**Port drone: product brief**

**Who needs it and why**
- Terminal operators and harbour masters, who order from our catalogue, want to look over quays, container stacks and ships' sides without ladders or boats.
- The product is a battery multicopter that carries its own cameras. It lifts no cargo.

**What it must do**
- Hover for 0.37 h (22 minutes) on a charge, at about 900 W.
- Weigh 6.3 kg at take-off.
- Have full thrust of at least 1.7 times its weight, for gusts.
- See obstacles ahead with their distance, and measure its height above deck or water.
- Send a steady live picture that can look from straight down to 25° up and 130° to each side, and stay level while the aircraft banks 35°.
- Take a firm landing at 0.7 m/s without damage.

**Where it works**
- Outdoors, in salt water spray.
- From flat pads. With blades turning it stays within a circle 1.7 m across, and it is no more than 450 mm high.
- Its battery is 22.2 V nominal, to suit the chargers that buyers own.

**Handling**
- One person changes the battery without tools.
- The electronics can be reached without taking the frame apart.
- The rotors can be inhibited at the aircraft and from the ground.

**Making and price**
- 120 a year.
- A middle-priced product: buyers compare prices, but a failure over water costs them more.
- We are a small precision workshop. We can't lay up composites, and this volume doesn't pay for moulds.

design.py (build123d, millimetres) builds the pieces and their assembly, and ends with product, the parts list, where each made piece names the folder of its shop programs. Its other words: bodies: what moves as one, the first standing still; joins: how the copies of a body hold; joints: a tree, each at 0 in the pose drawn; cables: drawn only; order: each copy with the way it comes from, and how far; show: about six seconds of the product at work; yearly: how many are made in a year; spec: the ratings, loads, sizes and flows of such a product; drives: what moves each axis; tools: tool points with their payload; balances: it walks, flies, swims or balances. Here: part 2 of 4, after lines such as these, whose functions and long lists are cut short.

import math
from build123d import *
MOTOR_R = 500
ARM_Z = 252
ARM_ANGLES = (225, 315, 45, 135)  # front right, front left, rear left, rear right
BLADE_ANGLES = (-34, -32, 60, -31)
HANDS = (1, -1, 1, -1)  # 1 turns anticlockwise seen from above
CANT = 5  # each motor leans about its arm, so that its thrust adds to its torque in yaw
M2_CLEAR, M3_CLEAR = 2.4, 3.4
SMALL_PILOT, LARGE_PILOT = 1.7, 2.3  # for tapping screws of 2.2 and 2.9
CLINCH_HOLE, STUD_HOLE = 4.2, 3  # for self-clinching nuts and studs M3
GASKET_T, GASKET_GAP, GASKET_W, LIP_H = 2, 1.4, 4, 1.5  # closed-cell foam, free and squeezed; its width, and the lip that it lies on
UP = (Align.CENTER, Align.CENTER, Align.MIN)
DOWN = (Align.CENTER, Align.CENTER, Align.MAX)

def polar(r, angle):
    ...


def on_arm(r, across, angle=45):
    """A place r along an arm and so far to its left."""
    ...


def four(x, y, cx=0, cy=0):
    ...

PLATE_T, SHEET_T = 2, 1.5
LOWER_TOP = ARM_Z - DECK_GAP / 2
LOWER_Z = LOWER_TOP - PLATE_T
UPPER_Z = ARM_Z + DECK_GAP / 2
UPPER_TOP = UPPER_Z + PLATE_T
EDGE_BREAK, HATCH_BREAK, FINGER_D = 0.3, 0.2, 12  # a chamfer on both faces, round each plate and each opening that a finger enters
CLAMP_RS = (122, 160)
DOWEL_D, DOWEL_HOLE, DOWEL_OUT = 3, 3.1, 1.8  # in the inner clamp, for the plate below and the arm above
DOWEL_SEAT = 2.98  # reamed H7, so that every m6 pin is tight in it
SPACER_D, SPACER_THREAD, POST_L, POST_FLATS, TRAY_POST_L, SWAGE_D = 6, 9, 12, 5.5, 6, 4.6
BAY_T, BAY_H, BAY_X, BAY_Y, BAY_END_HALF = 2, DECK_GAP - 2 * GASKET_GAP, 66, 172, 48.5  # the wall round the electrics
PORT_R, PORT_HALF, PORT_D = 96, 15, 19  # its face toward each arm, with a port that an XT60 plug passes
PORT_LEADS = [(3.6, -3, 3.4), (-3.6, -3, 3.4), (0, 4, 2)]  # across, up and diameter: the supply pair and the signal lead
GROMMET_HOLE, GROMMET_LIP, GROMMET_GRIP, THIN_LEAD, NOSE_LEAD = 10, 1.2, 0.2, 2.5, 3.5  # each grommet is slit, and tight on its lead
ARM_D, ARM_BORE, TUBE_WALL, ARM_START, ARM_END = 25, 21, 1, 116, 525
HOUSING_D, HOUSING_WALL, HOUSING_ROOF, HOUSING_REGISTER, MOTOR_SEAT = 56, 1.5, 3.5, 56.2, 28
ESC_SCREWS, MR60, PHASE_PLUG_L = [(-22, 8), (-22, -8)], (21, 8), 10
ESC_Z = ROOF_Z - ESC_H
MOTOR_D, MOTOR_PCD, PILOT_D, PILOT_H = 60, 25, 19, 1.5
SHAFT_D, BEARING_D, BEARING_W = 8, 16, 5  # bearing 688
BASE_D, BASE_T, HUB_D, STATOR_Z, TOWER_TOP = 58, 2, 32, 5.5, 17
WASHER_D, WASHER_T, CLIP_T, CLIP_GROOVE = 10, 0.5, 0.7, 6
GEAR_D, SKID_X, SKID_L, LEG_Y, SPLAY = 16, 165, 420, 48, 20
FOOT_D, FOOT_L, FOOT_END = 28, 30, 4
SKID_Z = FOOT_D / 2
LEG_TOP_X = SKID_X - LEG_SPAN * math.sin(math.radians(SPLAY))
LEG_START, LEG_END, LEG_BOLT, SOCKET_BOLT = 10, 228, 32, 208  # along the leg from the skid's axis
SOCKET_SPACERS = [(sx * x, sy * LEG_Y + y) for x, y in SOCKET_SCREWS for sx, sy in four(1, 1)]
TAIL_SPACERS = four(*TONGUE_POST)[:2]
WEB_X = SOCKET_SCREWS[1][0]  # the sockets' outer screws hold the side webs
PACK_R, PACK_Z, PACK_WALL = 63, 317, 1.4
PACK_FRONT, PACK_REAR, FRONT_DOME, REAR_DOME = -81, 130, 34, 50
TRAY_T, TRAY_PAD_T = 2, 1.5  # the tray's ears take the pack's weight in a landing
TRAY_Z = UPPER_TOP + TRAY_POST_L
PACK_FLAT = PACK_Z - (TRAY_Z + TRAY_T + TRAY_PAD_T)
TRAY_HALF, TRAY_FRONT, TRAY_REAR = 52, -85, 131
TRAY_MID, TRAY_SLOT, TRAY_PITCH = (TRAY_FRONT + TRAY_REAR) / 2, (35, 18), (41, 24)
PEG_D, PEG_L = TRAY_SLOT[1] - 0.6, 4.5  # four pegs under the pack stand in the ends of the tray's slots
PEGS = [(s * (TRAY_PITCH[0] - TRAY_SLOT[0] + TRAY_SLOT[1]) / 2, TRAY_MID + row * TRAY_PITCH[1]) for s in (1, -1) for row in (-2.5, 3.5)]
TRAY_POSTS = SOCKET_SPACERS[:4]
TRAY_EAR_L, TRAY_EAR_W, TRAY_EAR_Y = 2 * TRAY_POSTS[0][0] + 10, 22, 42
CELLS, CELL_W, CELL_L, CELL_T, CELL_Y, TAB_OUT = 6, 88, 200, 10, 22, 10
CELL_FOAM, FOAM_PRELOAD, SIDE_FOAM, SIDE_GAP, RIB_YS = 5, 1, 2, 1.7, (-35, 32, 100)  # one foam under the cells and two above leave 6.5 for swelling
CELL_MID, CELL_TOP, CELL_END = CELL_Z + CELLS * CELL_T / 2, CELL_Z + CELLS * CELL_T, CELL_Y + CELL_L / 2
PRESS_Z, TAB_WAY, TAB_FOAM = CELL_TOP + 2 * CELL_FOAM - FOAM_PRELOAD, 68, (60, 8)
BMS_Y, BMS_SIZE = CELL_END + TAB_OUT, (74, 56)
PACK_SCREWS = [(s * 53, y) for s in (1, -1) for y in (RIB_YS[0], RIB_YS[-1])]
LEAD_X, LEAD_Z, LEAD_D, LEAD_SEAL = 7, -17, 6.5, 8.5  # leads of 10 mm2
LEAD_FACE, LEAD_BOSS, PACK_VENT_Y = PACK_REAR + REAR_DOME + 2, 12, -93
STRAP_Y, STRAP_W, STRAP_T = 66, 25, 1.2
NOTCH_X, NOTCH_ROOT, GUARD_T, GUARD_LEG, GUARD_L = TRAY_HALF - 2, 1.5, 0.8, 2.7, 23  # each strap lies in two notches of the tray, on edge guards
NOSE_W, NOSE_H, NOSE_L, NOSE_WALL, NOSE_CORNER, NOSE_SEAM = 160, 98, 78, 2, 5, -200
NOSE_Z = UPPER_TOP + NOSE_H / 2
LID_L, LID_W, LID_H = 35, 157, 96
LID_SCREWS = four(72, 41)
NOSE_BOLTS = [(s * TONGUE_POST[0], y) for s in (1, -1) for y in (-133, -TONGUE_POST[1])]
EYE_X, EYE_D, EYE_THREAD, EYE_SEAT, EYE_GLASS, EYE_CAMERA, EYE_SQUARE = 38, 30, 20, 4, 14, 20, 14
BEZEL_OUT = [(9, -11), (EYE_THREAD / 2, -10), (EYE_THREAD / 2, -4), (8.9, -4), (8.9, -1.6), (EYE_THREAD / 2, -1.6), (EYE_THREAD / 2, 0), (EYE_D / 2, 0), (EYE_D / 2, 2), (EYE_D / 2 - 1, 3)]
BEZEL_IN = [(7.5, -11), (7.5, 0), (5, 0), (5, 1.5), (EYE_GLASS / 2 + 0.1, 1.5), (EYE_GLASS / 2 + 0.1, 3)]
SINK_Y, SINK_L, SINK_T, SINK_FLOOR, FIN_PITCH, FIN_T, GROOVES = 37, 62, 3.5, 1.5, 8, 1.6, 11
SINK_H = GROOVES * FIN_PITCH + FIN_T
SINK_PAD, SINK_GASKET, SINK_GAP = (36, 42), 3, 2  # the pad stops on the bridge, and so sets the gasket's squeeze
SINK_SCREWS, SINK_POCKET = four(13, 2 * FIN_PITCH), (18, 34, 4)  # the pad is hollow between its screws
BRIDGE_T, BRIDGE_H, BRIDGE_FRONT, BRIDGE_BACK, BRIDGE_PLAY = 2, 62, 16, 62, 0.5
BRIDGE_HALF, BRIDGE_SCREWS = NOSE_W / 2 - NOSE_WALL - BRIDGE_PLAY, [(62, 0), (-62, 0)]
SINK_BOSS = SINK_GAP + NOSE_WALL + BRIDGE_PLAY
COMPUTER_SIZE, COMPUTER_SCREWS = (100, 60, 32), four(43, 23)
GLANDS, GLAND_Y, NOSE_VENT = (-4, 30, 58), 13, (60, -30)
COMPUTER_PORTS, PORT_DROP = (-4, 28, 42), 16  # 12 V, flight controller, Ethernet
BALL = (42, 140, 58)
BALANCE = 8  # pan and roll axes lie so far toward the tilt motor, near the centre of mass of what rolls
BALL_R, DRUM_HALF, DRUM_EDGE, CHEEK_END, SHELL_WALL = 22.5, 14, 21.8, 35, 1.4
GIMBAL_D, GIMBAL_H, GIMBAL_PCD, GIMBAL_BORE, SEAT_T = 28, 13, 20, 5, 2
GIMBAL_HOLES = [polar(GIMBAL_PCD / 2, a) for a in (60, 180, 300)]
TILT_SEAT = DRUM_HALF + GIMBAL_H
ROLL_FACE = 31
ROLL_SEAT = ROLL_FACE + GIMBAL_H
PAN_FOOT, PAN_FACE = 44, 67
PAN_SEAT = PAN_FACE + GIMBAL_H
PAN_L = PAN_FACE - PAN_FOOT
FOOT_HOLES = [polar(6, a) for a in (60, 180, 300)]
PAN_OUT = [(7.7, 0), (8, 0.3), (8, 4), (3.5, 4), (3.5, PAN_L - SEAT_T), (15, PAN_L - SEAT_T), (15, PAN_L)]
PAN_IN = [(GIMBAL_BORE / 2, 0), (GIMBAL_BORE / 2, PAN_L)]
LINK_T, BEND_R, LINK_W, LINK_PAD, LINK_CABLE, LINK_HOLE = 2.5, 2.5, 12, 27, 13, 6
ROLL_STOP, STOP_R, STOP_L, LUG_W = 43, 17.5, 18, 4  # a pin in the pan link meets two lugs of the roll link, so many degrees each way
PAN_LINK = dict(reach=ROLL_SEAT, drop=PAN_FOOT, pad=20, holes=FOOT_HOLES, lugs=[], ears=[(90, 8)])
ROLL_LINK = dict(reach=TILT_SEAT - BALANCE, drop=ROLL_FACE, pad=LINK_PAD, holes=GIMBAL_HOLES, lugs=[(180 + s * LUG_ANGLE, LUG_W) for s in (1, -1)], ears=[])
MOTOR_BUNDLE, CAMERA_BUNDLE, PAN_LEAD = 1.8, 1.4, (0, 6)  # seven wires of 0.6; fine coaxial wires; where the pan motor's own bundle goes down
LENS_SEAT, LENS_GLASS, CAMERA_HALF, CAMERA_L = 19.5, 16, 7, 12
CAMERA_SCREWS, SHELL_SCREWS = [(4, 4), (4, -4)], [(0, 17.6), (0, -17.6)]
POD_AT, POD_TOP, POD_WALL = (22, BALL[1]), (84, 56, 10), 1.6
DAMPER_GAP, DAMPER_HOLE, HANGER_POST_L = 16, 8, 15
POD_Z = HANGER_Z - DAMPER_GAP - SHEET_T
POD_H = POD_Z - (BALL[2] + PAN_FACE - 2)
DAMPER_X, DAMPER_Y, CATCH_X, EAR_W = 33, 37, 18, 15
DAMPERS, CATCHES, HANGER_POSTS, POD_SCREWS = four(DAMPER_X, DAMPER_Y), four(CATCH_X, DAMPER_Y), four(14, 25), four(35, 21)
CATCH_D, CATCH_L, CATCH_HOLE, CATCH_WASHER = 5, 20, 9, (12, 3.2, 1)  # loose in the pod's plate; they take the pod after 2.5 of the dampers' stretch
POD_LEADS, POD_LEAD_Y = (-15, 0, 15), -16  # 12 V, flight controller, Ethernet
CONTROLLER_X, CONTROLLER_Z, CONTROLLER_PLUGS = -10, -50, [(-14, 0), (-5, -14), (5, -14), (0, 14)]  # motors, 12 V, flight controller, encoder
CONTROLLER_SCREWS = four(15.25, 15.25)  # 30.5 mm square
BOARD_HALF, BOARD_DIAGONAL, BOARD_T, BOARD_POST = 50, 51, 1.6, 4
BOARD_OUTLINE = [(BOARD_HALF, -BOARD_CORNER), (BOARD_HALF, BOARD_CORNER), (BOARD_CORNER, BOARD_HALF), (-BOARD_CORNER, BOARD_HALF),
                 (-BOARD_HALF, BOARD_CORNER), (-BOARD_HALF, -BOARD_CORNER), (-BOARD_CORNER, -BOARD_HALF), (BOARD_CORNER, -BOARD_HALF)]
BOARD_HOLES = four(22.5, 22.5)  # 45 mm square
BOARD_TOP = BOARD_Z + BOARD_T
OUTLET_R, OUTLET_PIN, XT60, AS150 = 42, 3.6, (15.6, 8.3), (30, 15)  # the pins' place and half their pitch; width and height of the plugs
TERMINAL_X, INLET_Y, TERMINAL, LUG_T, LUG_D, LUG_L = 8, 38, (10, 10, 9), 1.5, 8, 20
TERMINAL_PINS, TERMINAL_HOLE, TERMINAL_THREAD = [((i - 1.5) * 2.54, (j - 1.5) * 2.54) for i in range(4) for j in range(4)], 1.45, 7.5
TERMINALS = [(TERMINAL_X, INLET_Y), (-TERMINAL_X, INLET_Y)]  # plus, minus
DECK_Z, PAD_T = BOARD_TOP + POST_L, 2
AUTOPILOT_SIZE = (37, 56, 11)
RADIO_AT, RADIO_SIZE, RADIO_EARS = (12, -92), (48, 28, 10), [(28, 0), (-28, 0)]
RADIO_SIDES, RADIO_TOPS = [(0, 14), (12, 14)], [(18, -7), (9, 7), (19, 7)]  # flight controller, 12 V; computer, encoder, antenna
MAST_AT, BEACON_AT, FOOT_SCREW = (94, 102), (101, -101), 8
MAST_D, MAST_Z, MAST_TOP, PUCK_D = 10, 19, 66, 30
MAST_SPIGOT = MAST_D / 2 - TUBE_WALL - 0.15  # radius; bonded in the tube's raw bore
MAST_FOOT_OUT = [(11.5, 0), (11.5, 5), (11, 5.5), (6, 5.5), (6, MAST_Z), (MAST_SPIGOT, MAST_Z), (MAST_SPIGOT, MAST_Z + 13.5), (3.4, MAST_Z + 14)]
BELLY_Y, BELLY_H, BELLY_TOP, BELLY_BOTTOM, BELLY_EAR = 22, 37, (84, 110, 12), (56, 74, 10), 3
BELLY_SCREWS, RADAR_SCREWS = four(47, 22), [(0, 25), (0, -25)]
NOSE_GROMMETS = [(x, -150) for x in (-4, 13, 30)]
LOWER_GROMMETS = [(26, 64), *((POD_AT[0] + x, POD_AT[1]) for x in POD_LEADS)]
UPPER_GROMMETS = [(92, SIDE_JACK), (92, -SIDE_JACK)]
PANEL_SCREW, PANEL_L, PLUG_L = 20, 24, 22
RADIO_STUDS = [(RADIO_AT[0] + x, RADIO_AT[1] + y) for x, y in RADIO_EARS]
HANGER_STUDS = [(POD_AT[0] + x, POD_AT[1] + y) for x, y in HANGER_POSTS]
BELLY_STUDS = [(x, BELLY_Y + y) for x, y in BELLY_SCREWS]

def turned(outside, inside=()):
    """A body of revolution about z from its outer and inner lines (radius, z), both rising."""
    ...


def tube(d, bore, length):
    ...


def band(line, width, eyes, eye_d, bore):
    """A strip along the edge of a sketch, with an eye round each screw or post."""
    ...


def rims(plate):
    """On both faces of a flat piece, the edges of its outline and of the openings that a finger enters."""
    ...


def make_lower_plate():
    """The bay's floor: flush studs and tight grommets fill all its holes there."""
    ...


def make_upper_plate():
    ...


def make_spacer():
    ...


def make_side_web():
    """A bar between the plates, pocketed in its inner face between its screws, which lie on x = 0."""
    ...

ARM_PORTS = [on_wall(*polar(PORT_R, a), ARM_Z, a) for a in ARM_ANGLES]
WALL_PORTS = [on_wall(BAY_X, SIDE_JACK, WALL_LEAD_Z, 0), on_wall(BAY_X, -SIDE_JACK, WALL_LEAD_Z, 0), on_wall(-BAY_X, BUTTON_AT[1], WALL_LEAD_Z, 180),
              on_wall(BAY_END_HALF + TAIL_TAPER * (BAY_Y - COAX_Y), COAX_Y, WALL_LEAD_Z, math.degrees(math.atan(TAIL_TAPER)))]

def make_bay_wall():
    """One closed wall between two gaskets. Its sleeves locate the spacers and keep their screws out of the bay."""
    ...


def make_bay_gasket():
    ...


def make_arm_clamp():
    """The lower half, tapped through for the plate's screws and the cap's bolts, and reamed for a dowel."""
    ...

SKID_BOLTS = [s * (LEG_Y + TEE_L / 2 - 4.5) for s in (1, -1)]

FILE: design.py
def make_skid_cap():
    """The tube's end lies at z = 0; the cap is stretched over it."""
    with BuildPart() as cap:
        with BuildSketch(Plane.XZ) as section:
            with Locations((0, FOOT_END)):
                Rectangle(FOOT_D / 2, FOOT_L, align=(Align.MIN, Align.MAX))
            fillet(section.vertices().group_by(Axis.X)[-1].sort_by(Axis.Y)[-1], 7)
            fillet(section.vertices().group_by(Axis.Y)[0].sort_by(Axis.X)[-1], 4.5)
            Rectangle(GEAR_D / 2 - 0.2, FOOT_L, align=(Align.MIN, Align.MAX), mode=Mode.SUBTRACT)
        revolve(axis=Axis.Z)
    return cap.part


# ================================================================ Pack
def pack_plan(inset):
    with BuildSketch() as plan:
        r = PACK_R - inset
        with BuildLine():
            EllipticalCenterArc((0, PACK_REAR), r, REAR_DOME - inset, 0, arc_size=180)
            Line((-r, PACK_REAR), (-r, PACK_FRONT))
            EllipticalCenterArc((0, PACK_FRONT), r, FRONT_DOME - inset, 180, arc_size=180)
            Line((r, PACK_FRONT), (r, PACK_REAR))
        make_face()
    return plan.sketch


def pack_body(inset, side):
    """The upper (1) or lower (-1) half of the capsule, which is flat underneath."""
    with BuildPart() as body:
        with BuildSketch():
            add(pack_plan(inset))
            split(bisect_by=Plane.YZ, keep=Keep.BOTTOM if side > 0 else Keep.TOP)
        revolve(axis=Axis.Y, revolution_arc=180)
        if side < 0:
            split(bisect_by=Plane.XY.offset(inset - PACK_FLAT), keep=Keep.TOP)
    return body.part


def pack_frames():
    """Ribs with a shoe on each side foam, a stop at each end of the cells, and a post at each edge of the board"""
    with BuildSketch() as frames:
        with Locations(*[(0, y) for y in (*RIB_YS, CELL_END - CELL_L - 1.1, CELL_END + 1.1, BMS_Y + BOARD_T / 2)]):
            Rectangle(2 * PACK_R, PACK_WALL)
        with Locations(*[(0, y) for y in RIB_YS]):
            Rectangle(CELL_W + 2 * (SIDE_GAP + PACK_WALL), 16)
        with Locations((0, BMS_Y + BOARD_T / 2)):
            Rectangle(BMS_SIZE[0] + 5, BOARD_T + 4)
        with Locations((0, CELL_Y)):
            Rectangle(CELL_W + 2 * SIDE_GAP, CELL_L + 0.6, mode=Mode.SUBTRACT)
        with Locations((0, BMS_Y)):
            Rectangle(TAB_WAY, 30, mode=Mode.SUBTRACT)
    return frames.sketch


def board_slot():
    """The protection board stands in it, bedded in silicone."""
    with BuildPart() as slot:
        with Locations((0, BMS_Y + BOARD_T / 2, CELL_MID - BMS_SIZE[1] / 2)):
            Box(BMS_SIZE[0] + 0.5, BOARD_T + 0.5, BMS_SIZE[1] + 0.3, align=UP)
    return slot.part


def make_pack_tub():
    with BuildPart() as ribs:
        extrude(pack_frames(), -PACK_R)
        with Locations((0, BMS_Y + BOARD_T / 2, CELL_MID - BMS_SIZE[1] / 2 + 1.5)):  # a sill under the board
            Box(BMS_SIZE[0], BOARD_T + 3, PACK_R, align=DOWN)
        add(board_slot(), mode=Mode.SUBTRACT)
        with Locations(*PACK_SCREWS):
            Cylinder(4.7, PACK_R, align=DOWN)
        add(pack_body(PACK_WALL / 2, -1), mode=Mode.INTERSECT)
    with BuildPart() as tub:
        add(pack_body(0, -1))
        add(pack_body(PACK_WALL, -1), mode=Mode.SUBTRACT)
        add(ribs.part)
        with Locations(*[(x, y, -PACK_FLAT) for x, y in PEGS]):
            Cylinder(PEG_D / 2, PEG_L, align=DOWN)
        chamfer(tub.edges().group_by(Axis.Z)[0], 1)
        extrude(pack_plan(1) - pack_plan(PACK_WALL + 1.6), -4, dir=(0, 0, 1))
        extrude(pack_plan(-1) - pack_plan(PACK_WALL + 0.3), -GASKET_GAP, dir=(0, 0, 1), mode=Mode.SUBTRACT)
        extrude(pack_plan(PACK_WALL + 0.3) - pack_plan(PACK_WALL + 1.6), 3, dir=(0, 0, 1))
        with Locations((0, PACK_VENT_Y, PACK_WALL - PACK_FLAT)):
            Hole(2, PACK_WALL)
        with Locations(*PACK_SCREWS):
            Cylinder(M3_CLEAR / 2, PACK_R, align=DOWN, mode=Mode.SUBTRACT)
            with Locations((0, 0, -3)):
                Cylinder(3.1, PACK_R, align=DOWN, mode=Mode.SUBTRACT)
        outlet = Plane(origin=(0, LEAD_FACE, LEAD_Z), x_dir=(1, 0, 0), z_dir=(0, 1, 0))
        with BuildSketch(outlet):
            SlotCenterToCenter(2 * LEAD_X, LEAD_SEAL + 4)
        extrude(amount=-LEAD_BOSS)
        with Locations(outlet), Locations((LEAD_X, 0), (-LEAD_X, 0)):
            Hole(LEAD_SEAL / 2, 14)
    return tub.part


def make_pack_hood():
    with BuildPart() as ribs:  # a flat deck, backed by ribs and a spine, presses the foam on the cells
        extrude(Pos(0, 0, 3.5) * pack_frames(), PACK_R)
        add(board_slot(), mode=Mode.SUBTRACT)
        with Locations((0, CELL_Y, PRESS_Z)):
            Box(2 * PACK_R, CELL_L + 3.6, PACK_WALL, align=UP)
            Box(PACK_WALL, CELL_L, PACK_R, align=UP)
        with Locations(*[(0, y, PRESS_Z) for y in RIB_YS]):
            Box(2 * PACK_R, PACK_WALL, PACK_R, align=UP)
        with Locations((15, 0, PRESS_Z + 10), (-15, 0, PRESS_Z + 10)):  # ways out for the powder
            Cylinder(6, 2 * CELL_L, rotation=(90, 0, 0), mode=Mode.SUBTRACT)
        with Locations(*PACK_SCREWS):
            Cylinder(4.4, PACK_R, align=UP)
        add(pack_body(PACK_WALL / 2, 1), mode=Mode.INTERSECT)
    with BuildPart() as hood:
        add(pack_body(0, 1))
        add(pack_body(PACK_WALL, 1), mode=Mode.SUBTRACT)
        add(ribs.part)
        with Locations(*PACK_SCREWS):
            Cylinder(2, 6, align=UP, mode=Mode.SUBTRACT)
            Cylinder(1.6, 8, align=UP, mode=Mode.SUBTRACT)
    return hood.part


def make_pack_gasket():
    with BuildPart() as gasket:
        extrude(pack_plan(0) - pack_plan(PACK_WALL + 0.3), GASKET_T, dir=(0, 0, 1))
    return gasket.part


def make_cell():
    with BuildPart() as cell:
        Box(CELL_W, CELL_L, CELL_T, align=UP)
        fillet(cell.edges().filter_by(Axis.Y), 2)
        with Locations(*[(x, (CELL_L + TAB_OUT) / 2, CELL_T / 2) for x in (17, -17)]):
            Box(22, TAB_OUT, 0.5)
    return cell.part


def make_foam(width, length, thickness):
    with BuildPart() as foam:
        with BuildSketch():
            RectangleRounded(width, length, 2)
        extrude(amount=thickness)
    return foam.part


def make_cell_foam():
    return make_foam(CELL_W - 4, CELL_L - 4, CELL_FOAM)


def make_side_foam():
    return make_foam(CELLS * CELL_T - 4, CELL_L - 20, SIDE_FOAM)


def make_tab_foam():
    """Keeps the tabs of two cells apart."""
    return make_foam(TAB_FOAM[0], CELL_T, TAB_FOAM[1])


def make_protection_board():
    with BuildPart() as board:
        Box(*BMS_SIZE, BOARD_T, align=UP)
        with Locations((0, -8, BOARD_T)), GridLocations(12, 13, 5, 3):
            Box(10, 11, 2.3, align=UP)
        with Locations(*[(x, CELL_MID - LEAD_Z, BOARD_T) for x in (LEAD_X, -LEAD_X)]):
            Cylinder(4, 5, align=UP)
    return board.part


def make_pack_tray():
    with BuildPart() as tray:
        with BuildSketch() as plan:
            with Locations((0, TRAY_MID)):
                Rectangle(2 * TRAY_HALF, TRAY_REAR - TRAY_FRONT)
            with Locations((0, TRAY_EAR_Y), (0, -TRAY_EAR_Y)):
                Rectangle(TRAY_EAR_L, TRAY_EAR_W)
            with Locations(*four(NOTCH_X + 5, STRAP_Y)):
                Rectangle(10, STRAP_W + 1, mode=Mode.SUBTRACT)
            fillet([v for v in plan.vertices() if abs(v.X) > TRAY_HALF + 1 or abs(abs(v.Y) - STRAP_Y) > STRAP_W / 2 + 1], 3)
            fillet([v for v in plan.vertices() if abs(abs(v.X) - NOTCH_X) < 0.01 and abs(abs(v.Y) - STRAP_Y) < STRAP_W / 2 + 1], NOTCH_ROOT)
            with Locations((0, TRAY_MID)), GridLocations(*TRAY_PITCH, 2, 8):
                SlotOverall(*TRAY_SLOT, mode=Mode.SUBTRACT)
            with Locations(*TRAY_POSTS):
                Circle(SWAGE_D / 2, mode=Mode.SUBTRACT)
        extrude(amount=TRAY_T)
        chamfer(rims(tray), EDGE_BREAK)
    return tray.part


def make_edge_guard():
    """The tray's edge lies at x = 0, and its underside at z = 0."""
    with BuildPart() as guard:
        with BuildSketch(Plane.XZ) as section:
            with Locations((-GUARD_LEG, -GUARD_T)):
                Rectangle(GUARD_LEG + GUARD_T, TRAY_T + 2 * GUARD_T, align=Align.MIN)
            fillet(section.vertices().group_by(Axis.X)[-1], GUARD_T)
            Rectangle(GUARD_LEG, TRAY_T, align=(Align.MAX, Align.MIN), mode=Mode.SUBTRACT)
        extrude(amount=GUARD_L / 2, both=True)
    return guard.part


def make_tray_pad():
    with BuildPart() as pad:
        with BuildSketch(), Locations((0, TRAY_MID)):
            RectangleRounded(2 * TRAY_HALF - 10, TRAY_REAR - TRAY_FRONT - 6, 4)
            RectangleRounded(2 * TRAY_HALF - 30, TRAY_REAR - TRAY_FRONT - 26, 4, mode=Mode.SUBTRACT)
        extrude(amount=TRAY_PAD_T)
    return pad.part


def make_strap():
    """Round the pack and under the tray, with its buckle and free end on top."""
    corner = (NOTCH_X + GUARD_T - 0.25, TRAY_Z - GUARD_T - PACK_Z)
    leave = math.degrees(math.atan2(corner[1], corner[0]) + math.acos(PACK_R / math.hypot(*corner)))
    with BuildSketch() as inside:
        with BuildLine():
            Polyline(polar(PACK_R, 180 - leave), (-corner[0], corner[1]), corner, polar(PACK_R, leave))
            CenterArc((0, 0), PACK_R, leave, 180 - 2 * leave)
        make_face()
    with BuildPart() as strap:
        with BuildSketch(Plane.XZ):
            add(inside.sketch)
            offset(amount=STRAP_T)
            with Locations(Rot(0, 0, 14) * Pos(0, PACK_R + 0.3)):
                Rectangle(14, 3.4, align=(Align.CENTER, Align.MIN))
                with Locations((0, 1.6)):
                    Rectangle(34, STRAP_T, align=Align.MIN)
            add(inside.sketch, mode=Mode.SUBTRACT)
        extrude(amount=STRAP_W / 2, both=True)
    return strap.part


# ================================================================ Nose
def across(y, x=0, z=0):
    """A plane square to the aircraft's length, facing forward."""
    return Plane(origin=(x, y, z), x_dir=(1, 0, 0), z_dir=(0, -1, 0))


def flank(side):
    """The nose's side wall, facing out, at the middle of its heat sink."""
    return Plane(origin=(side * NOSE_W / 2, SINK_Y, 0), x_dir=(0, side, 0), z_dir=(side, 0, 0))


def nose_ring(outer, inner):
    with BuildSketch() as ring:
        RectangleRounded(NOSE_W - 2 * outer, NOSE_H - 2 * outer, NOSE_CORNER - outer)
        RectangleRounded(NOSE_W - 2 * inner, NOSE_H - 2 * inner, NOSE_CORNER - inner, mode=Mode.SUBTRACT)
    return ring.sketch


def make_nose_box():
    floor = Plane(origin=(0, -NOSE_SEAM, -NOSE_H / 2))
    with BuildPart() as box:
        with BuildSketch(across(0)):
            RectangleRounded(NOSE_W, NOSE_H, NOSE_CORNER)
        extrude(amount=-NOSE_L)
        fillet(box.edges().group_by(Axis.Y)[-1], 3)
        with BuildSketch(across(0)) as room:
            RectangleRounded(NOSE_W - 2 * NOSE_WALL, NOSE_H - 2 * NOSE_WALL, NOSE_CORNER - NOSE_WALL)
        extrude(amount=NOSE_WALL - NOSE_L, mode=Mode.SUBTRACT)
        with BuildSketch(across(0)), Locations(*[(x * 73.5 / 72, z * 42.5 / 41) for x, z in LID_SCREWS]):
            RectangleRounded(11, 11, 4)
        extrude(amount=-12)
        with Locations(across(0)), Locations(*LID_SCREWS):
            CounterBoreHole(1.6, 2, 6, 10)
        with Locations(floor), Locations(*NOSE_BOLTS):
            Cylinder(4.5, 12, align=UP)
            Cylinder(2, 6, align=UP, mode=Mode.SUBTRACT)
            Cylinder(1.6, 10, align=UP, mode=Mode.SUBTRACT)
        with Locations(*[across(BRIDGE_BACK, x, z) for x, z in BRIDGE_SCREWS]):
            Cylinder(4, NOSE_L - BRIDGE_BACK - 1, align=DOWN)
            Hole(LARGE_PILOT / 2, 9)
        with Locations(*[(x, GLAND_Y, -NOSE_H / 2) for x in GLANDS]):
            Cylinder(6.15, NOSE_WALL, align=UP, mode=Mode.SUBTRACT)
        for side in (1, -1):
            with BuildSketch(flank(side)):
                RectangleRounded(SINK_PAD[0] + 0.6, SINK_PAD[1] + 0.6, 3)
            extrude(amount=-NOSE_WALL, mode=Mode.SUBTRACT)
        with Locations(across(NOSE_L - NOSE_WALL, *NOSE_VENT)):  # breather behind the membrane
            Hole(2, NOSE_WALL)
    return box.part


def make_nose_lid():
    with BuildPart() as lid:
        with BuildSketch(across(-GASKET_GAP)):
            RectangleRounded(NOSE_W, NOSE_H, NOSE_CORNER)
        with BuildSketch(across(-LID_L)):
            RectangleRounded(LID_W, LID_H, NOSE_CORNER)
        loft()
        fillet(lid.edges().group_by(Axis.Y)[0], 2)
        with BuildSketch(across(-GASKET_GAP)):
            RectangleRounded(NOSE_W - 2 * NOSE_WALL, NOSE_H - 2 * NOSE_WALL, NOSE_CORNER - NOSE_WALL)
        with BuildSketch(across(NOSE_WALL - LID_L)):
            RectangleRounded(LID_W - 2 * NOSE_WALL, LID_H - 2 * NOSE_WALL, NOSE_CORNER - NOSE_WALL)
        loft(mode=Mode.SUBTRACT)
        extrude(across(-GASKET_GAP) * nose_ring(1, 3.8), 2.5)
        extrude(across(3) * nose_ring(NOSE_WALL + 0.3, 3.8), 3 + GASKET_GAP)
        with Locations(across(0)), Locations(*LID_SCREWS):
            Box(16, 16, 4, align=DOWN, mode=Mode.SUBTRACT)
            Cylinder(4.7, LID_L - 1, align=UP)
        with Locations(across(-LID_L)):
            with Locations(*LID_SCREWS):
                CounterBoreHole(M3_CLEAR / 2, 3.1, LID_L - 3, LID_L)
            with Locations((EYE_X, 0), (-EYE_X, 0)):
                Cylinder(EYE_D / 2, EYE_SEAT, align=DOWN)
                CounterBoreHole(EYE_THREAD / 2 + 0.15, 12, 1.15, EYE_SEAT)  # seat of an O-ring 20 x 1.5
                with Locations(*four(EYE_SQUARE, EYE_SQUARE)):
                    Cylinder(2.7, EYE_CAMERA, align=DOWN)
                    with Locations((0, 0, -EYE_CAMERA)):
                        Cylinder(SMALL_PILOT / 2, 7, align=UP, mode=Mode.SUBTRACT)
    return lid.part


def make_nose_gasket():
    with BuildPart() as gasket:
        extrude(nose_ring(0, NOSE_WALL), GASKET_T)
    return gasket.part


def make_heat_sink():
    """Its pad reaches through the wall to the heat bridge; the fins lie along the airflow."""
    with BuildPart() as sink:
        Box(SINK_L, SINK_H, SINK_T, align=UP)
        with Locations((0, 0, SINK_FLOOR)), GridLocations(0, FIN_PITCH, 1, GROOVES):
            Box(SINK_L, FIN_PITCH - FIN_T, SINK_T, align=UP, mode=Mode.SUBTRACT)
        with BuildSketch():
            RectangleRounded(*SINK_PAD, 3)
        extrude(amount=-SINK_BOSS)
        with BuildSketch():
            RectangleRounded(*SINK_POCKET)
        extrude(amount=-SINK_BOSS, mode=Mode.SUBTRACT)
        with Locations(*SINK_SCREWS):
            Hole(M3_CLEAR / 2)
    return sink.part


def make_sink_gasket():
    with BuildPart() as gasket:
        with BuildSketch():
            RectangleRounded(SINK_PAD[0] + 11, SINK_PAD[1] + 11, 8)
            RectangleRounded(SINK_PAD[0] + 1, SINK_PAD[1] + 1, 3, mode=Mode.SUBTRACT)
        extrude(amount=SINK_GASKET)
    return gasket.part


def make_heat_bridge():
    """A channel from sink to sink, its web at z = 0"""
    half, depth = BRIDGE_HALF, BRIDGE_BACK - BRIDGE_FRONT
    with BuildPart() as bridge:
        with BuildSketch(Plane.XZ) as section:
            RectangleRounded(2 * half, 2 * depth, 2 * BRIDGE_T, align=(Align.CENTER, Align.MIN))
            with Locations((0, BRIDGE_T)):
                RectangleRounded(2 * (half - BRIDGE_T), 2 * depth, BRIDGE_T, align=(Align.CENTER, Align.MIN), mode=Mode.SUBTRACT)
            Rectangle(2 * half, depth, align=(Align.CENTER, Align.MIN), mode=Mode.INTERSECT)
        extrude(amount=BRIDGE_H / 2, both=True)
        with Locations(*COMPUTER_SCREWS, *BRIDGE_SCREWS):
            Hole(M3_CLEAR / 2)
        with Locations(*[Plane.YZ * Pos(v, BRIDGE_BACK - SINK_Y - u) for u, v in SINK_SCREWS]):
            Hole(CLINCH_HOLE / 2)
    return bridge.part


def make_lens_bezel():
    return turned(BEZEL_OUT, BEZEL_IN)


def make_window(d):
    with BuildPart() as glass:
        Cylinder(d / 2, 1.5, align=UP)
    return glass.part


def make_nose_camera():
    with BuildPart() as camera:
        Box(34, 34, BOARD_T, align=DOWN)
        Box(16, 16, 6, align=UP)
        Cylinder(7, EYE_CAMERA - 0.5, align=UP)
        with Locations((0, 0, -BOARD_T)):
            Box(12, 6, 3, align=DOWN)
        with Locations(*four(EYE_SQUARE, EYE_SQUARE)):
            Hole(1.25)
    return camera.part


def make_computer():
    with BuildPart() as computer:
        with BuildSketch():
            RectangleRounded(*COMPUTER_SIZE[:2], 4)
        extrude(amount=COMPUTER_SIZE[2])
        with Locations(*[(x, y, COMPUTER_SIZE[2]) for x, y in ((EYE_X, 0), (-EYE_X, 0), *((x, -PORT_DROP) for x in COMPUTER_PORTS))]):
            Box(12, 7, 2, align=UP)
        with Locations(*COMPUTER_SCREWS):
            Cylinder(1.5, 6, align=UP, mode=Mode.SUBTRACT)
    return computer.part


# ================================================================ Gimbal
def pod_seal():
    length, width, corner = POD_TOP
    with BuildSketch() as line:
        RectangleRounded(length - GASKET_W, width - GASKET_W, corner - GASKET_W / 2)
    return band(line.sketch, GASKET_W, POD_SCREWS, 9.4, 5)


def make_pod_gasket():
    with BuildPart() as gasket:
        extrude(pod_seal(), GASKET_T)
    return gasket.part


def make_gimbal_pod():
    """Its plate lies at z = 0, on four collars that set the gasket's squeeze; the pan motor hangs in the pocket of its floor."""
    length, width, corner = POD_TOP
    rim = -GASKET_GAP - LIP_H
    rows = [(rim, 0, length - 0.4, width - 0.4, corner), (-POD_H / 2, 0.5, length - 1.4, width - 2, corner + 1), (-POD_H, 4, length - 11, width - 12, corner + 4)]
    pan = (BALL[0] - BALANCE - POD_AT[0], 0, -POD_H)
    pocket = BALL[2] + PAN_SEAT - (POD_Z - POD_H)
    with BuildPart() as pod:
        for wall, mode in ((0, Mode.ADD), (POD_WALL, Mode.SUBTRACT)):
            for z, x, l, w, r in rows:
                with BuildSketch(Plane.XY.offset(max(z, wall - POD_H))), Locations((x, 0)):
                    RectangleRounded(l - 2 * wall, w - 2 * wall, r - wall)
            loft(mode=mode)
        extrude(Pos(0, 0, rim) * pod_seal(), LIP_H)
        with Locations(*POD_SCREWS):
            Cylinder(2.3, GASKET_GAP, align=DOWN)
            with Locations((0, 0, -GASKET_GAP)):
                Cylinder(4.7, 11, align=DOWN)
            Hole(LARGE_PILOT / 2, 10)
        with Locations((CONTROLLER_X, 0, CONTROLLER_Z)), Locations(*CONTROLLER_SCREWS):
            Cylinder(2.7, POD_H + CONTROLLER_Z - 0.5, align=DOWN)
            Hole(SMALL_PILOT / 2, 7)
        with Locations((CONTROLLER_X, 0, POD_WALL - POD_H)):  # drain
            Hole(1.5, POD_WALL)
        with Locations(pan):
            Cylinder(17.5, pocket + SEAT_T, align=UP)
            Cylinder(15.7, pocket, align=UP, mode=Mode.SUBTRACT)
            Cylinder(GIMBAL_BORE / 2, pocket + SEAT_T, align=UP, mode=Mode.SUBTRACT)
            with Locations(PAN_LEAD):
                Cylinder(1.4, pocket + SEAT_T, align=UP, mode=Mode.SUBTRACT)
            with Locations(*[(y, x) for x, y in GIMBAL_HOLES]):
                Cylinder(M2_CLEAR / 2, pocket + SEAT_T, align=UP, mode=Mode.SUBTRACT)
    return pod.part


def make_hanger_plate():
    with BuildPart() as plate:
        with BuildSketch():
            RectangleRounded(56, 2 * DAMPER_Y, 3)
            with Locations((0, DAMPER_Y), (0, -DAMPER_Y)):
                SlotCenterToCenter(2 * DAMPER_X, EAR_W)
            RectangleRounded(42, 40, 4, mode=Mode.SUBTRACT)
            with Locations(*DAMPERS):
                Circle(DAMPER_HOLE / 2, mode=Mode.SUBTRACT)
            with Locations(*HANGER_POSTS, *CATCHES):
                Circle(M3_CLEAR / 2, mode=Mode.SUBTRACT)
        extrude(amount=SHEET_T)
    return plate.part


def make_pod_plate():
    """The pod's lid and the encoder's heat sink, with an ear for each damper and its catch."""
    with BuildPart() as plate:
        with BuildSketch():
            RectangleRounded(*POD_TOP)
            with Locations(*[(s * (DAMPER_X + CATCH_X) / 2, 0) for s in (1, -1)]):
                RectangleRounded(DAMPER_X - CATCH_X + EAR_W, 2 * DAMPER_Y + EAR_W, EAR_W / 2)
            for d, places in ((DAMPER_HOLE, DAMPERS), (CATCH_HOLE, CATCHES), (M3_CLEAR, POD_SCREWS), (GROMMET_HOLE, [(x, POD_LEAD_Y) for x in POD_LEADS])):
                with Locations(*places):
                    Circle(d / 2, mode=Mode.SUBTRACT)
        extrude(amount=SHEET_T)
    return plate.part


def make_damper():
    neck, top = DAMPER_HOLE / 2, DAMPER_GAP / 2
    with BuildPart() as damper:
        with BuildSketch(Plane.XZ):
            with BuildLine():
                Polyline((5.5, top), (neck, top), (neck, top + SHEET_T), (5.5, top + SHEET_T), (5, top + 3.5), (2.5, top + 3.5), (2.5, 0))
                ThreePointArc((5.5, top), (7, top / 2), (7.5, 0))
                mirror(about=Plane.XZ)
            make_face()
        revolve(axis=Axis.Z)
    return damper.part


def make_gimbal_controller():
    with BuildPart() as board:
        with BuildSketch():
            RectangleRounded(37, 37, 3)
        extrude(amount=BOARD_T)
        with Locations((0, 0, BOARD_T)):
            Box(10, 10, 1.4, align=UP)
            with Locations(*CONTROLLER_PLUGS):
                Box(7, 7, 4.5, align=UP)
        with Locations(*CONTROLLER_SCREWS):
            Hole(1.3)
    return board.part


def make_gimbal_stator():
    with BuildPart() as stator:
        add(turned([(GIMBAL_D / 2, 0), (GIMBAL_D / 2, 3.5), (11.3, 3.5), (11.3, 9)], [(GIMBAL_BORE / 2, 0), (GIMBAL_BORE / 2, 1), (4.05, 1), (4.05, 9)]))
        with Locations(*GIMBAL_HOLES):
            Cylinder(1, 3.5, align=UP, mode=Mode.SUBTRACT)
    return stator.part

def make_gimbal_rotor():
    with BuildPart() as rotor:
        add(turned([(4, 1.2), (4, 9.4), (11.6, 9.4), (11.6, 3.9), (GIMBAL_D / 2, 3.9), (GIMBAL_D / 2, GIMBAL_H)], [(GIMBAL_BORE / 2, 1.2), (GIMBAL_BORE / 2, GIMBAL_H)]))
        with Locations((0, 0, GIMBAL_H)), Locations(*GIMBAL_HOLES):
            Hole(1, 3.6)
    return rotor.part


def make_pan_shaft():
    with BuildPart() as shaft:
        add(turned(PAN_OUT, PAN_IN))
        with Locations(*FOOT_HOLES):
            Cylinder(1, 5, align=UP, mode=Mode.SUBTRACT)
        with Locations((0, 0, PAN_L)), Locations(*GIMBAL_HOLES):
            Hole(M2_CLEAR / 2, 3)
    return shaft.part


def link_leg(length, pad, holes, fingers, cable=False):
    """One leg of a link: its pad at the origin, the bend toward +x. fingers: angle and width of what carries or meets the stop pin."""
    with BuildSketch() as leg:
        Rectangle(length, LINK_W, align=(Align.MIN, Align.CENTER))
        Circle(pad / 2)
        for angle, width in fingers:
            with Locations(polar(STOP_R / 2, angle)):
                SlotCenterToCenter(STOP_R, width, rotation=angle)
        Circle(LINK_HOLE / 2, mode=Mode.SUBTRACT)
        with Locations(*holes):
            Circle(M2_CLEAR / 2, mode=Mode.SUBTRACT)
        if cable:
            with Locations((length + BEND_R + LINK_T - LINK_CABLE, 0)):
                Circle(LINK_HOLE / 2, mode=Mode.SUBTRACT)
    return leg.sketch


def link(reach, drop, pad, holes, lugs, ears):
    """An angle from one motor's output, under z = 0, to the next motor's base, at x = reach."""
    with BuildPart() as angle:
        extrude(link_leg(reach - BEND_R, pad, holes, lugs), LINK_T)
        extrude(Plane(origin=(reach, 0, drop), x_dir=(0, 0, -1), z_dir=(1, 0, 0)) * link_leg(drop - BEND_R - LINK_T, LINK_PAD, GIMBAL_HOLES, ears, True), LINK_T)
        with BuildSketch(Plane.XZ), Locations((reach - BEND_R, BEND_R + LINK_T)):
            Circle(BEND_R + LINK_T)
            Circle(BEND_R, mode=Mode.SUBTRACT)
            Rectangle(10, 10, align=(Align.MIN, Align.MAX), mode=Mode.INTERSECT)
        extrude(amount=LINK_W / 2, both=True)
    return angle.part


def make_pan_link():
    with BuildPart() as pan_link:
        add(link(**PAN_LINK))
        with Locations(Plane.YZ.offset(ROLL_SEAT + LINK_T)), Locations((STOP_R, PAN_FOOT)):
            Hole(DOWEL_SEAT / 2, LINK_T)
    return pan_link.part


def make_roll_link():
    return link(**ROLL_LINK)


def cheek(inset, start=DRUM_HALF):
    """One rounded end of the ball, along +x."""
    with BuildPart() as dome:
        with BuildSketch():
            with BuildLine():
                Spline((start, DRUM_EDGE - inset), (23, 20.4 - inset), (30 - 0.6 * inset, 16.6 - 0.8 * inset), (34 - inset, 9 - 0.3 * inset), (CHEEK_END - inset, 0), tangents=((1, -0.1), (0, -1)))
                Polyline((CHEEK_END - inset, 0), (start, 0), (start, DRUM_EDGE - inset))
            make_face()
        revolve(axis=Axis.X)
    return dome.part


def make_tilt_cover():
    seat = TILT_SEAT + LINK_T
    with BuildPart() as bosses:
        with Locations(Plane.YZ.offset(seat)), Locations(*GIMBAL_HOLES):
            Cylinder(3.4, 8, align=UP)
        add(cheek(SHELL_WALL / 2), mode=Mode.INTERSECT)
    with BuildPart() as cover:
        add(cheek(0, DRUM_HALF + 0.7))
        add(cheek(SHELL_WALL), mode=Mode.SUBTRACT)
        add(bosses.part)
        with Locations((DRUM_HALF, 10, 0)):
            Box(seat + 0.3 - DRUM_HALF, 20, LINK_W + 0.8, align=(Align.MIN, Align.MIN, Align.CENTER), mode=Mode.SUBTRACT)
            Box(seat + 2.6 - DRUM_HALF, 20, 3, align=(Align.MIN, Align.MIN, Align.CENTER), mode=Mode.SUBTRACT)
        with Locations(Plane.YZ.offset(seat)), Locations((ROLL_FACE - LINK_CABLE, 0)):
            Cylinder(LINK_HOLE / 2 + 1.1, 1, align=UP, mode=Mode.SUBTRACT)
        with Locations(Plane.YZ.offset(CHEEK_END)), Locations(*GIMBAL_HOLES):
            CounterBoreHole(M2_CLEAR / 2, 2.2, CHEEK_END - seat - 1.2, CHEEK_END - seat)
    return cover.part


def make_camera_shell():
    """The drum between the cheeks, open toward -x, with the lens looking along -y."""
    with BuildPart() as shell:
        with BuildSketch():
            with BuildLine():
                ThreePointArc((-DRUM_HALF, DRUM_EDGE), (0, BALL_R), (DRUM_HALF, DRUM_EDGE))
                Polyline((DRUM_HALF, DRUM_EDGE), (DRUM_HALF, GIMBAL_BORE / 2), (DRUM_HALF - SEAT_T, GIMBAL_BORE / 2), (DRUM_HALF - SEAT_T, DRUM_EDGE - SHELL_WALL), (-DRUM_HALF, DRUM_EDGE - SHELL_WALL), (-DRUM_HALF, DRUM_EDGE))
            make_face()
        revolve(axis=Axis.X)
        with Locations(across(1.2 - LENS_SEAT)):
            Cylinder(LENS_GLASS / 2 + 1.6, 3.4, align=UP)
        with Locations(across(-BALL_R)):
            CounterBoreHole(6, LENS_GLASS / 2 + 0.2, BALL_R - LENS_SEAT, 5)
        with Locations(Plane.YZ.offset(-DRUM_HALF)), Locations(*SHELL_SCREWS):
            Cylinder(3.2, 10, align=UP)
            Cylinder(SMALL_PILOT / 2, 8, align=UP, mode=Mode.SUBTRACT)
        with Locations(Plane.YZ.offset(DRUM_HALF)), Locations(*GIMBAL_HOLES):
            Hole(M2_CLEAR / 2, SEAT_T)
    return shell.part


def make_camera_lid():
    """Drawn along +x like the tilt cover; it carries the camera on two posts."""
    with BuildPart() as posts:
        with Locations(Plane.YZ.offset(DRUM_HALF)), Locations(*SHELL_SCREWS, *CAMERA_SCREWS):
            Cylinder(3.4, CHEEK_END, align=UP)
        add(cheek(SHELL_WALL / 4), mode=Mode.INTERSECT)
    with BuildPart() as lid:
        add(cheek(0))
        add(cheek(SHELL_WALL), mode=Mode.SUBTRACT)
        add(posts.part)
        with Locations(Plane.YZ.offset(DRUM_HALF)):
            add(tube(2 * DRUM_EDGE - 1.6, 2 * DRUM_EDGE - 6, 1.5))
        with BuildSketch(Plane.YZ.offset(DRUM_HALF)):
            Circle(DRUM_EDGE - SHELL_WALL - 0.25)
            Circle(DRUM_EDGE - 3, mode=Mode.SUBTRACT)
            Rectangle(9, 2 * BALL_R, mode=Mode.SUBTRACT)
            with Locations(*CAMERA_SCREWS):
                Circle(3.4)
        extrude(amount=-2)
        with Locations(Plane.YZ.offset(CAMERA_HALF)), Locations(*CAMERA_SCREWS):
            Cylinder(3.4, DRUM_HALF - CAMERA_HALF, align=UP)
        with Locations(Plane.YZ.offset(CHEEK_END)):
            with Locations(*CAMERA_SCREWS):
                CounterBoreHole(M2_CLEAR / 2, 2.2, CHEEK_END - CAMERA_HALF - 3, CHEEK_END - CAMERA_HALF)
            with Locations(*SHELL_SCREWS):
                CounterBoreHole(1.25, 2.3, CHEEK_END - DRUM_HALF - 3, CHEEK_END - DRUM_HALF)
    return lid.part


def make_gimbal_camera():
    with BuildPart() as camera:
        with Locations((0, CAMERA_SCREWS[0][0], 0)):
            Box(2 * CAMERA_HALF, CAMERA_L, 2 * CAMERA_HALF)
        with Locations(across(0)):
            Cylinder(CAMERA_HALF - 0.5, LENS_SEAT - 1.7, align=UP)
        with Locations(Plane.YZ.offset(-CAMERA_HALF)), Locations(*CAMERA_SCREWS):
            Cylinder(1, 4, align=UP, mode=Mode.SUBTRACT)
    return camera.part


# ================================================================ Avionics
def make_distribution_board():
    with BuildPart() as board:
        with BuildSketch():
            Polygon(*BOARD_OUTLINE, align=None)
            with Locations(*BOARD_HOLES):
                Circle(1.6, mode=Mode.SUBTRACT)
            with Locations(*[on_arm(OUTLET_R, s * OUTLET_PIN, a) for a in ARM_ANGLES for s in (1, -1)]):
                Circle(1.35, mode=Mode.SUBTRACT)
            with Locations(*TERMINALS), Locations(*TERMINAL_PINS):
                Circle(TERMINAL_HOLE / 2, mode=Mode.SUBTRACT)
        extrude(amount=BOARD_T)
    return board.part


def make_autopilot_deck():
    with BuildPart() as deck:
        with BuildSketch():
            RectangleRounded(56, 56, 5)
            with Locations(*BOARD_HOLES):
                Circle(M3_CLEAR / 2, mode=Mode.SUBTRACT)
        extrude(amount=SHEET_T)
    return deck.part


def make_foam_pad():
    return make_foam(32, 20, PAD_T)


def make_module(size, sides, tops=()):
    """A cased unit with its plugged-in connectors standing out of its sides and its top."""
    with BuildPart() as module:
        with BuildSketch():
            RectangleRounded(*size[:2], 3)
        extrude(amount=size[2])
        chamfer(module.edges().group_by(Axis.Z)[-1], 1)
        with Locations(*[(x, y, size[2] / 2) for x, y in sides], *[(x, y, size[2] + 0.75) for x, y in tops]):
            Box(6, 6, 4.5)
    return module.part


def make_radio():
    """Its metal base is bolted on the lower plate with thermal paste, and the plate's underside is in the open air."""
    with BuildPart() as radio:
        add(make_module(RADIO_SIZE, RADIO_SIDES, RADIO_TOPS))
        with BuildSketch():
            SlotCenterToCenter(2 * RADIO_EARS[0][0], 8)
            with Locations(*RADIO_EARS):
                Circle(M3_CLEAR / 2, mode=Mode.SUBTRACT)
        extrude(amount=SHEET_T)
    return radio.part


def make_terminal():
    with BuildPart() as terminal:
        Box(*TERMINAL, align=UP)
        with Locations(*TERMINAL_PINS):
            Cylinder(TERMINAL_HOLE / 2 + 0.006, BOARD_T + 1, align=DOWN)
        with Locations((0, 0, TERMINAL[2])):
            Hole(2.5, TERMINAL_THREAD)
    return terminal.part


def make_lug():
    with BuildPart() as lug:
        with BuildSketch():
            Circle(5)
            Rectangle(LUG_D - 2, LUG_L / 2 + 1, align=(Align.CENTER, Align.MIN))
            Circle(2.65, mode=Mode.SUBTRACT)
        extrude(amount=LUG_T)
        with Locations(across(LUG_L, 0, LUG_D / 2 - 0.2)):
            Cylinder(LUG_D / 2, LUG_L / 2, align=UP)
    return lug.part


def keyed(width, height):
    """The section of an XT plug, with two corners cut so that it goes in one way only."""
    with BuildSketch(Plane.YZ) as section:
        Rectangle(width, height)
        chamfer(section.vertices().group_by(Axis.X)[-1], height / 4)
    return section.sketch


def make_xt_female(size, back, face):
    """Along +x: a body from back to face, and a nose that enters the shroud."""
    with BuildPart() as part:
        with Locations((back, 0, 0)):
            Box(face - back, *size, align=(Align.MIN, Align.CENTER, Align.CENTER))
        extrude(Pos(face, 0, 0) * keyed(size[0] - 2.16, size[1] - 2.16), 7)
    return part.part


def make_xt_male(size, length, flange=False):
    """Its shroud's mouth lies at x = 0, and its body toward +x."""
    with BuildPart() as part:
        Box(length, *size, align=(Align.MIN, Align.CENTER, Align.CENTER))
        if flange:
            with BuildSketch(Plane.YZ):
                RectangleRounded(2 * PANEL_SCREW + 8, size[1] + 4, 3)
                with Locations((PANEL_SCREW, 0), (-PANEL_SCREW, 0)):
                    Circle(1.6, mode=Mode.SUBTRACT)
            extrude(amount=2.5)
        extrude(keyed(size[0] - 2.2, size[1] - 2.2), 7.2, mode=Mode.SUBTRACT)
    return part.part


def make_radar_housing():
    """Its rim lies at z = 0; the radar looks down through its floor."""
    with BuildPart() as housing:
        with BuildSketch():
            with Locations((0, BELLY_SCREWS[0][1]), (0, -BELLY_SCREWS[0][1])):
                SlotCenterToCenter(2 * BELLY_SCREWS[0][0], 10)
            with Locations(*BELLY_SCREWS):
                Circle(M3_CLEAR / 2, mode=Mode.SUBTRACT)
        extrude(amount=-BELLY_EAR)
        for wall, mode in ((0, Mode.ADD), (POD_WALL, Mode.SUBTRACT)):
            for z, (l, w, r) in ((0, BELLY_TOP), (wall - BELLY_H, BELLY_BOTTOM)):
                with BuildSketch(Plane.XY.offset(z)):
                    RectangleRounded(l - 2.4 * wall, w - 2.4 * wall, r - wall)
            loft(mode=mode)
        with Locations((0, 0, 10 - BELLY_H)), Locations(*RADAR_SCREWS):
            Cylinder(3, 9, align=DOWN)
            Hole(SMALL_PILOT / 2, 7)
        with Locations((0, -31, POD_WALL - BELLY_H)):  # drain
            Hole(1, POD_WALL)
    return housing.part


def make_radar():
    with BuildPart() as radar:
        with Locations((0, 0, -7.5)):
            Box(42, 42, 15, align=UP)
        with BuildSketch():
            SlotCenterToCenter(2 * RADAR_SCREWS[0][1], 8, rotation=90)
            with Locations(*RADAR_SCREWS):
                Circle(1.25, mode=Mode.SUBTRACT)
        extrude(amount=BOARD_T)
    return radar.part


def make_mast_foot():
    with BuildPart() as foot:
        add(turned(MAST_FOOT_OUT))
        with Locations((FOOT_SCREW, 0), (-FOOT_SCREW, 0)):
            Hole(1.5)
    return foot.part


def make_mast():
    return tube(MAST_D, MAST_D - 2 * TUBE_WALL, MAST_TOP - MAST_Z)


def make_receiver_base():
    return turned([(MAST_SPIGOT, -10), (MAST_SPIGOT, 0), (PUCK_D / 2 - 2, 0), (PUCK_D / 2, 2), (PUCK_D / 2, 4)])


def make_dome(height):
    with BuildPart() as dome:
        Cylinder(PUCK_D / 2, height, align=UP)
        fillet(dome.edges().group_by(Axis.Z)[-1], height - 2)
    return dome.part


def make_beacon_base():
    with BuildPart() as base:
        Cylinder(PUCK_D / 2, 11, align=UP)
        with Locations((FOOT_SCREW, 0), (-FOOT_SCREW, 0)):
            Cylinder(1.5, 6, align=UP, mode=Mode.SUBTRACT)
    return base.part


def make_antenna(length, root, root_length, tip):
    return turned([(tip / 2 - 1, -length), (tip / 2, 1 - length), (tip / 2, -root_length - 5), (root / 2, -root_length), (root / 2, 0), (3, 0), (3, 6)])


def make_arming_button():
    return turned([(5, -11), (5, 0), (7, 0), (7, 1.5), (6, 2.5), (4, 2.5), (4, 4)])


def make_grommet(hole, sheet, *leads):
    """The sheet lies on z = 0. leads: x, y and diameter of each."""
    r, groove = hole / 2 + GROMMET_LIP, hole / 2
    with BuildPart() as grommet:
        add(turned([(r - 1, -1.5), (r, -0.6), (r, 0), (groove, 0), (groove, sheet), (r, sheet), (r, sheet + 0.6), (r - 1, sheet + 1.5)]))
        for x, y, d in leads:
            with Locations((x, y)):
                Hole((d - GROMMET_GRIP) / 2)
    return grommet.part


def make_bush(d, bore, length, flange, tight=-0.06):
    """For a hole d; its flange lies under z = 0. tight: on the radius, with play if it is bonded in."""
    return turned([(d / 2 + 0.7, -flange), (d / 2 + 0.7, 0), (d / 2 + tight, 0), (d / 2 + tight, length - 0.3), (d / 2 - 0.25, length)], [(bore / 2, -flange), (bore / 2, length)])


def make_membrane(d):
    with BuildPart() as patch:
        Cylinder(d / 2, 0.5, align=UP)
    return patch.part


# ================================================================ Standard parts
def make_screw(d, length, head_d, head_h, crown=0.3, key=0):
    with BuildPart() as screw:
        add(turned([(d / 2, -length), (d / 2, 0), (head_d / 2, 0), (head_d / 2, head_h - crown), (head_d / 2 - crown, head_h)]))
        if key:
            with BuildSketch(Plane.XY.offset(head_h)):
                RegularPolygon(key / 2, 6, major_radius=False)
            extrude(amount=-0.55 * head_h, mode=Mode.SUBTRACT)
    return screw.part


def make_cap_screw(length, d=3):
    return make_screw(d, length, *{2: (3.8, 2, 0.2, 1.5), 3: (5.5, 3, 0.3, 2.5)}[d])


def make_button_screw(length, d=3):
    return make_screw(d, length, *{2.5: (4.7, 1.4, 1.1, 1.5), 3: (5.7, 1.65, 1.3, 2), 5: (9.5, 2.75, 2.2, 3)}[d])


def make_tapping_screw(length, d):
    return make_screw(d, length, *{2.2: (4.2, 1.8, 0.7), 2.9: (5.5, 2.4, 1)}[d])


def make_nut(d, flats, height, collar=0):
    with BuildPart() as nut:
        with BuildSketch():
            RegularPolygon(flats / 2, 6, major_radius=False)
        extrude(amount=height)
        if collar:
            Cylinder(flats / 2 - 0.3, height + collar, align=UP)
        Hole(d / 2)
    return nut.part


def make_sunk_screw(length):
    return turned([(1.2, -length), (1.5, 0.3 - length), (1.5, -1.86), (3.36, 0)])


def make_stud(length):
    return turned([(1.5, 0), (1.5, length - 0.36), (1.15, length)])


def make_dowel(length):
    return turned([(DOWEL_D / 2 - 0.3, 0), (DOWEL_D / 2, 0.3), (DOWEL_D / 2, length - 0.3), (DOWEL_D / 2 - 0.3, length)])


def make_grub_screw():
    return turned([(1.15, -8), (1.5, -7.6), (1.5, 0)])


def make_clinch_nut():
    return turned([(CLINCH_HOLE / 2, -0.9), (CLINCH_HOLE / 2, 0), (3.15, 0), (3.15, 1.5)], [(1.5, -0.9), (1.5, 1.5)])


def make_insert():
    return turned([(2, -6), (2, 0)], [(1.5, -6), (1.5, 0)])


def make_gland():
    with BuildPart() as gland:
        add(turned([(6, -8), (6, 5.5), (8.4, 5.5), (8.4, 16), (6, 22)]))
        with BuildSketch():
            RegularPolygon(7.5, 6, major_radius=False)
        extrude(amount=3.5)
        Hole(2.5)
    return gland.part


def make_o_ring():
    with BuildPart() as ring:
        Torus(EYE_THREAD / 2 + 0.75, 0.75)
    return ring.part


def make_e_clip():
    with BuildPart() as clip:
        with BuildSketch():
            Circle(6)
            Circle(CLIP_GROOVE / 2, mode=Mode.SUBTRACT)
            Rectangle(8, 5.2, align=(Align.MIN, Align.CENTER), mode=Mode.SUBTRACT)
        extrude(amount=CLIP_T)
    return clip.part


# ================================================================ Places
X, Y, Z = Vector(1, 0, 0), Vector(0, 1, 0), Vector(0, 0, 1)
FLIP = Rot(180, 0, 0)
ALONG = Plane(origin=(0, 0, 0), x_dir=Z, z_dir=X).location  # lays a piece's z along x
ARMS = [Rot(0, 0, a) * Pos(0, 0, ARM_Z) for a in ARM_ANGLES]
TIPS = [arm * Pos(MOTOR_R, 0, 0) * Rot(hand * CANT, 0, 0) for arm, hand in zip(ARMS, HANDS)]
MOTORS = [tip * Pos(0, 0, MOTOR_SEAT) for tip in TIPS]
ROTORS = [motor * Rot(0, 0, blade - arm) for motor, blade, arm in zip(MOTORS, BLADE_ANGLES, ARM_ANGLES)]
THRUSTS = [Plane(tip).z_dir for tip in TIPS]
BEARING_ZS = (-PILOT_H, TOWER_TOP - BEARING_W)
SIDES = [Rot(0, 0, 0), Rot(0, 0, 180)]
GEARS = [side * Pos(SKID_X, 0, SKID_Z) * Rot(0, -SPLAY, 0) for side in SIDES]
LEGS = [gear * Pos(0, y, 0) for gear in GEARS for y in (LEG_Y, -LEG_Y)]
SOCKETS = [side * Pos(LEG_TOP_X, y, LOWER_Z) for side in SIDES for y in (LEG_Y, -LEG_Y)]
TEE_BOLTS = [gear * Pos(0, y, z) * ALONG for gear in GEARS for y, z in ((LEG_Y, LEG_BOLT), (-LEG_Y, LEG_BOLT), *((y, 0) for y in SKID_BOLTS))]
SOCKET_BOLTS = [leg * Pos(0, 0, SOCKET_BOLT) * ALONG for leg in LEGS]
CLAMPS = [arm * Pos(r, 0, 0) for arm in ARMS for r in CLAMP_RS]
CONTROLLERS = [tip * Pos(0, 0, ESC_Z + MR60[1] / 2) * SIDES[1] for tip in TIPS]
PACK = Pos(0, 0, PACK_Z)
NOSE = Pos(0, NOSE_SEAM, NOSE_Z)
EYES = [NOSE * across(-LID_L, x).location for x in (EYE_X, -EYE_X)]
FLANKS = [NOSE * flank(side).location for side in (1, -1)]
BRIDGE = NOSE * across(BRIDGE_BACK).location
POD = Pos(*POD_AT, POD_Z)
CENTRE = Pos(BALL) * Rot(0, 180, 0)  # the tilt motor lies toward -x
PIVOT = Pos(BALL) * Pos(-BALANCE, 0, 0)
PAN = PIVOT * Plane(origin=(0, 0, PAN_SEAT), x_dir=Y, z_dir=-Z).location
ROLL_BASE = PIVOT * Plane(origin=(0, ROLL_SEAT, 0), x_dir=Z, z_dir=-Y).location
ROLL = PIVOT * Plane(origin=(0, ROLL_SEAT, 0), x_dir=-X, z_dir=-Y).location
TILT = CENTRE * Plane(origin=(TILT_SEAT, 0, 0), x_dir=Y, z_dir=-X).location
LINK_BUSHES = [PAN * Pos(0, 0, PAN_SEAT - PAN_FOOT + LINK_T) * FLIP, *(ROLL_BASE * Pos(u, 0, -LINK_T) for u in (PAN_FOOT - LINK_CABLE, 0)),
               ROLL * Pos(0, 0, GIMBAL_H + LINK_T) * FLIP, *(TILT * Pos(u, 0, -LINK_T) for u in (ROLL_FACE - LINK_CABLE, 0))]
LID = Pos(BALL)
OUTLETS = [Rot(0, 0, a) * Pos(OUTLET_R, 0, BOARD_TOP + XT60[1] / 2) for a in ARM_ANGLES]
PANEL = Pos(0, BAY_Y + BAY_T / 2 + 2.5, ARM_Z) * Rot(0, 0, -90)
BELLY = Pos(0, BELLY_Y, LOWER_Z)
MAST = Pos(*MAST_AT, UPPER_TOP) * Rot(0, 0, 45)
BEACON = Pos(*BEACON_AT, UPPER_TOP) * Rot(0, 0, -45)
TERMINAL_TOP = BOARD_TOP + TERMINAL[2]
PILOT_SOCKETS = [*((s * AUTOPILOT_SIZE[0] / 2, y) for s in (1, -1) for y in (-14, -7, 0, 7, 14)), *((x, -AUTOPILOT_SIZE[1] / 2) for x in (-12, -4, 4, 12)),
                 *((x, AUTOPILOT_SIZE[1] / 2) for x in (0, 10))]


def at(points, z, turn=Location()):
    return [Pos(x, y, z) * turn for x, y in points]


def copies(piece, *levels):
    """One copy for each way through the lists of places, the first list outermost."""
    places = [Location()]
    for level in levels:
        places = [a * b for a in places for b in (level if isinstance(level, list) else [level])]
    return [place * piece for place in places]


if __name__ == "__main__":
    short_screw, plate_screw, lock_nut = make_button_screw(6), make_button_screw(8), make_nut(3, 5.5, 2.4, 1.6)
    m2_screw, small_tapper = make_cap_screw(5, 2), make_tapping_screw(6.5, 2.2)
    gimbal_stator, gimbal_rotor = make_gimbal_stator(), make_gimbal_rotor()
    assembly = Compound(children=[
        Pos(0, 0, LOWER_Z) * make_lower_plate(),  # Lower plate-1
        *copies(make_stud(12), at(BOARD_HOLES, LOWER_Z) + at(BELLY_STUDS, LOWER_TOP, FLIP)),  # Long stud
        *copies(make_stud(8), at(RADIO_STUDS, LOWER_Z) + at(HANGER_STUDS, LOWER_TOP, FLIP)),  # Short stud
        Pos(0, 0, UPPER_Z) * make_upper_plate(),  # Upper plate-1
        *copies(make_spacer(), at(TRAY_POSTS + TAIL_SPACERS, LOWER_TOP)),  # Spacer
        *copies(plate_screw, at(SOCKET_SPACERS[4:] + TAIL_SPACERS, UPPER_TOP) + at(TAIL_SPACERS, LOWER_Z, FLIP)),  # Plate screw, thread lock
        *copies(make_side_web(), SIDES, Pos(WEB_X, 0, LOWER_TOP)),  # Side web
        make_bay_wall(),  # Bay wall-1
        *copies(make_bay_gasket(), [Pos(0, 0, LOWER_TOP), Pos(0, 0, UPPER_Z - GASKET_T)]),  # Bay gasket
        *copies(make_grommet(GROMMET_HOLE, PLATE_T, (0, 0, THIN_LEAD)), at(LOWER_GROMMETS, LOWER_Z) + at(UPPER_GROMMETS, UPPER_Z) + [port.location for port in WALL_PORTS]),  # Grommet
        *copies(make_grommet(GROMMET_HOLE, PLATE_T, (0, 0, NOSE_LEAD)), at(NOSE_GROMMETS, LOWER_Z)),  # Nose grommet
        *copies(make_grommet(PORT_D, BAY_T, *PORT_LEADS), [port.location for port in ARM_PORTS]),  # Arm grommet
        *copies(make_arm_clamp(), CLAMPS, FLIP),  # Arm clamp
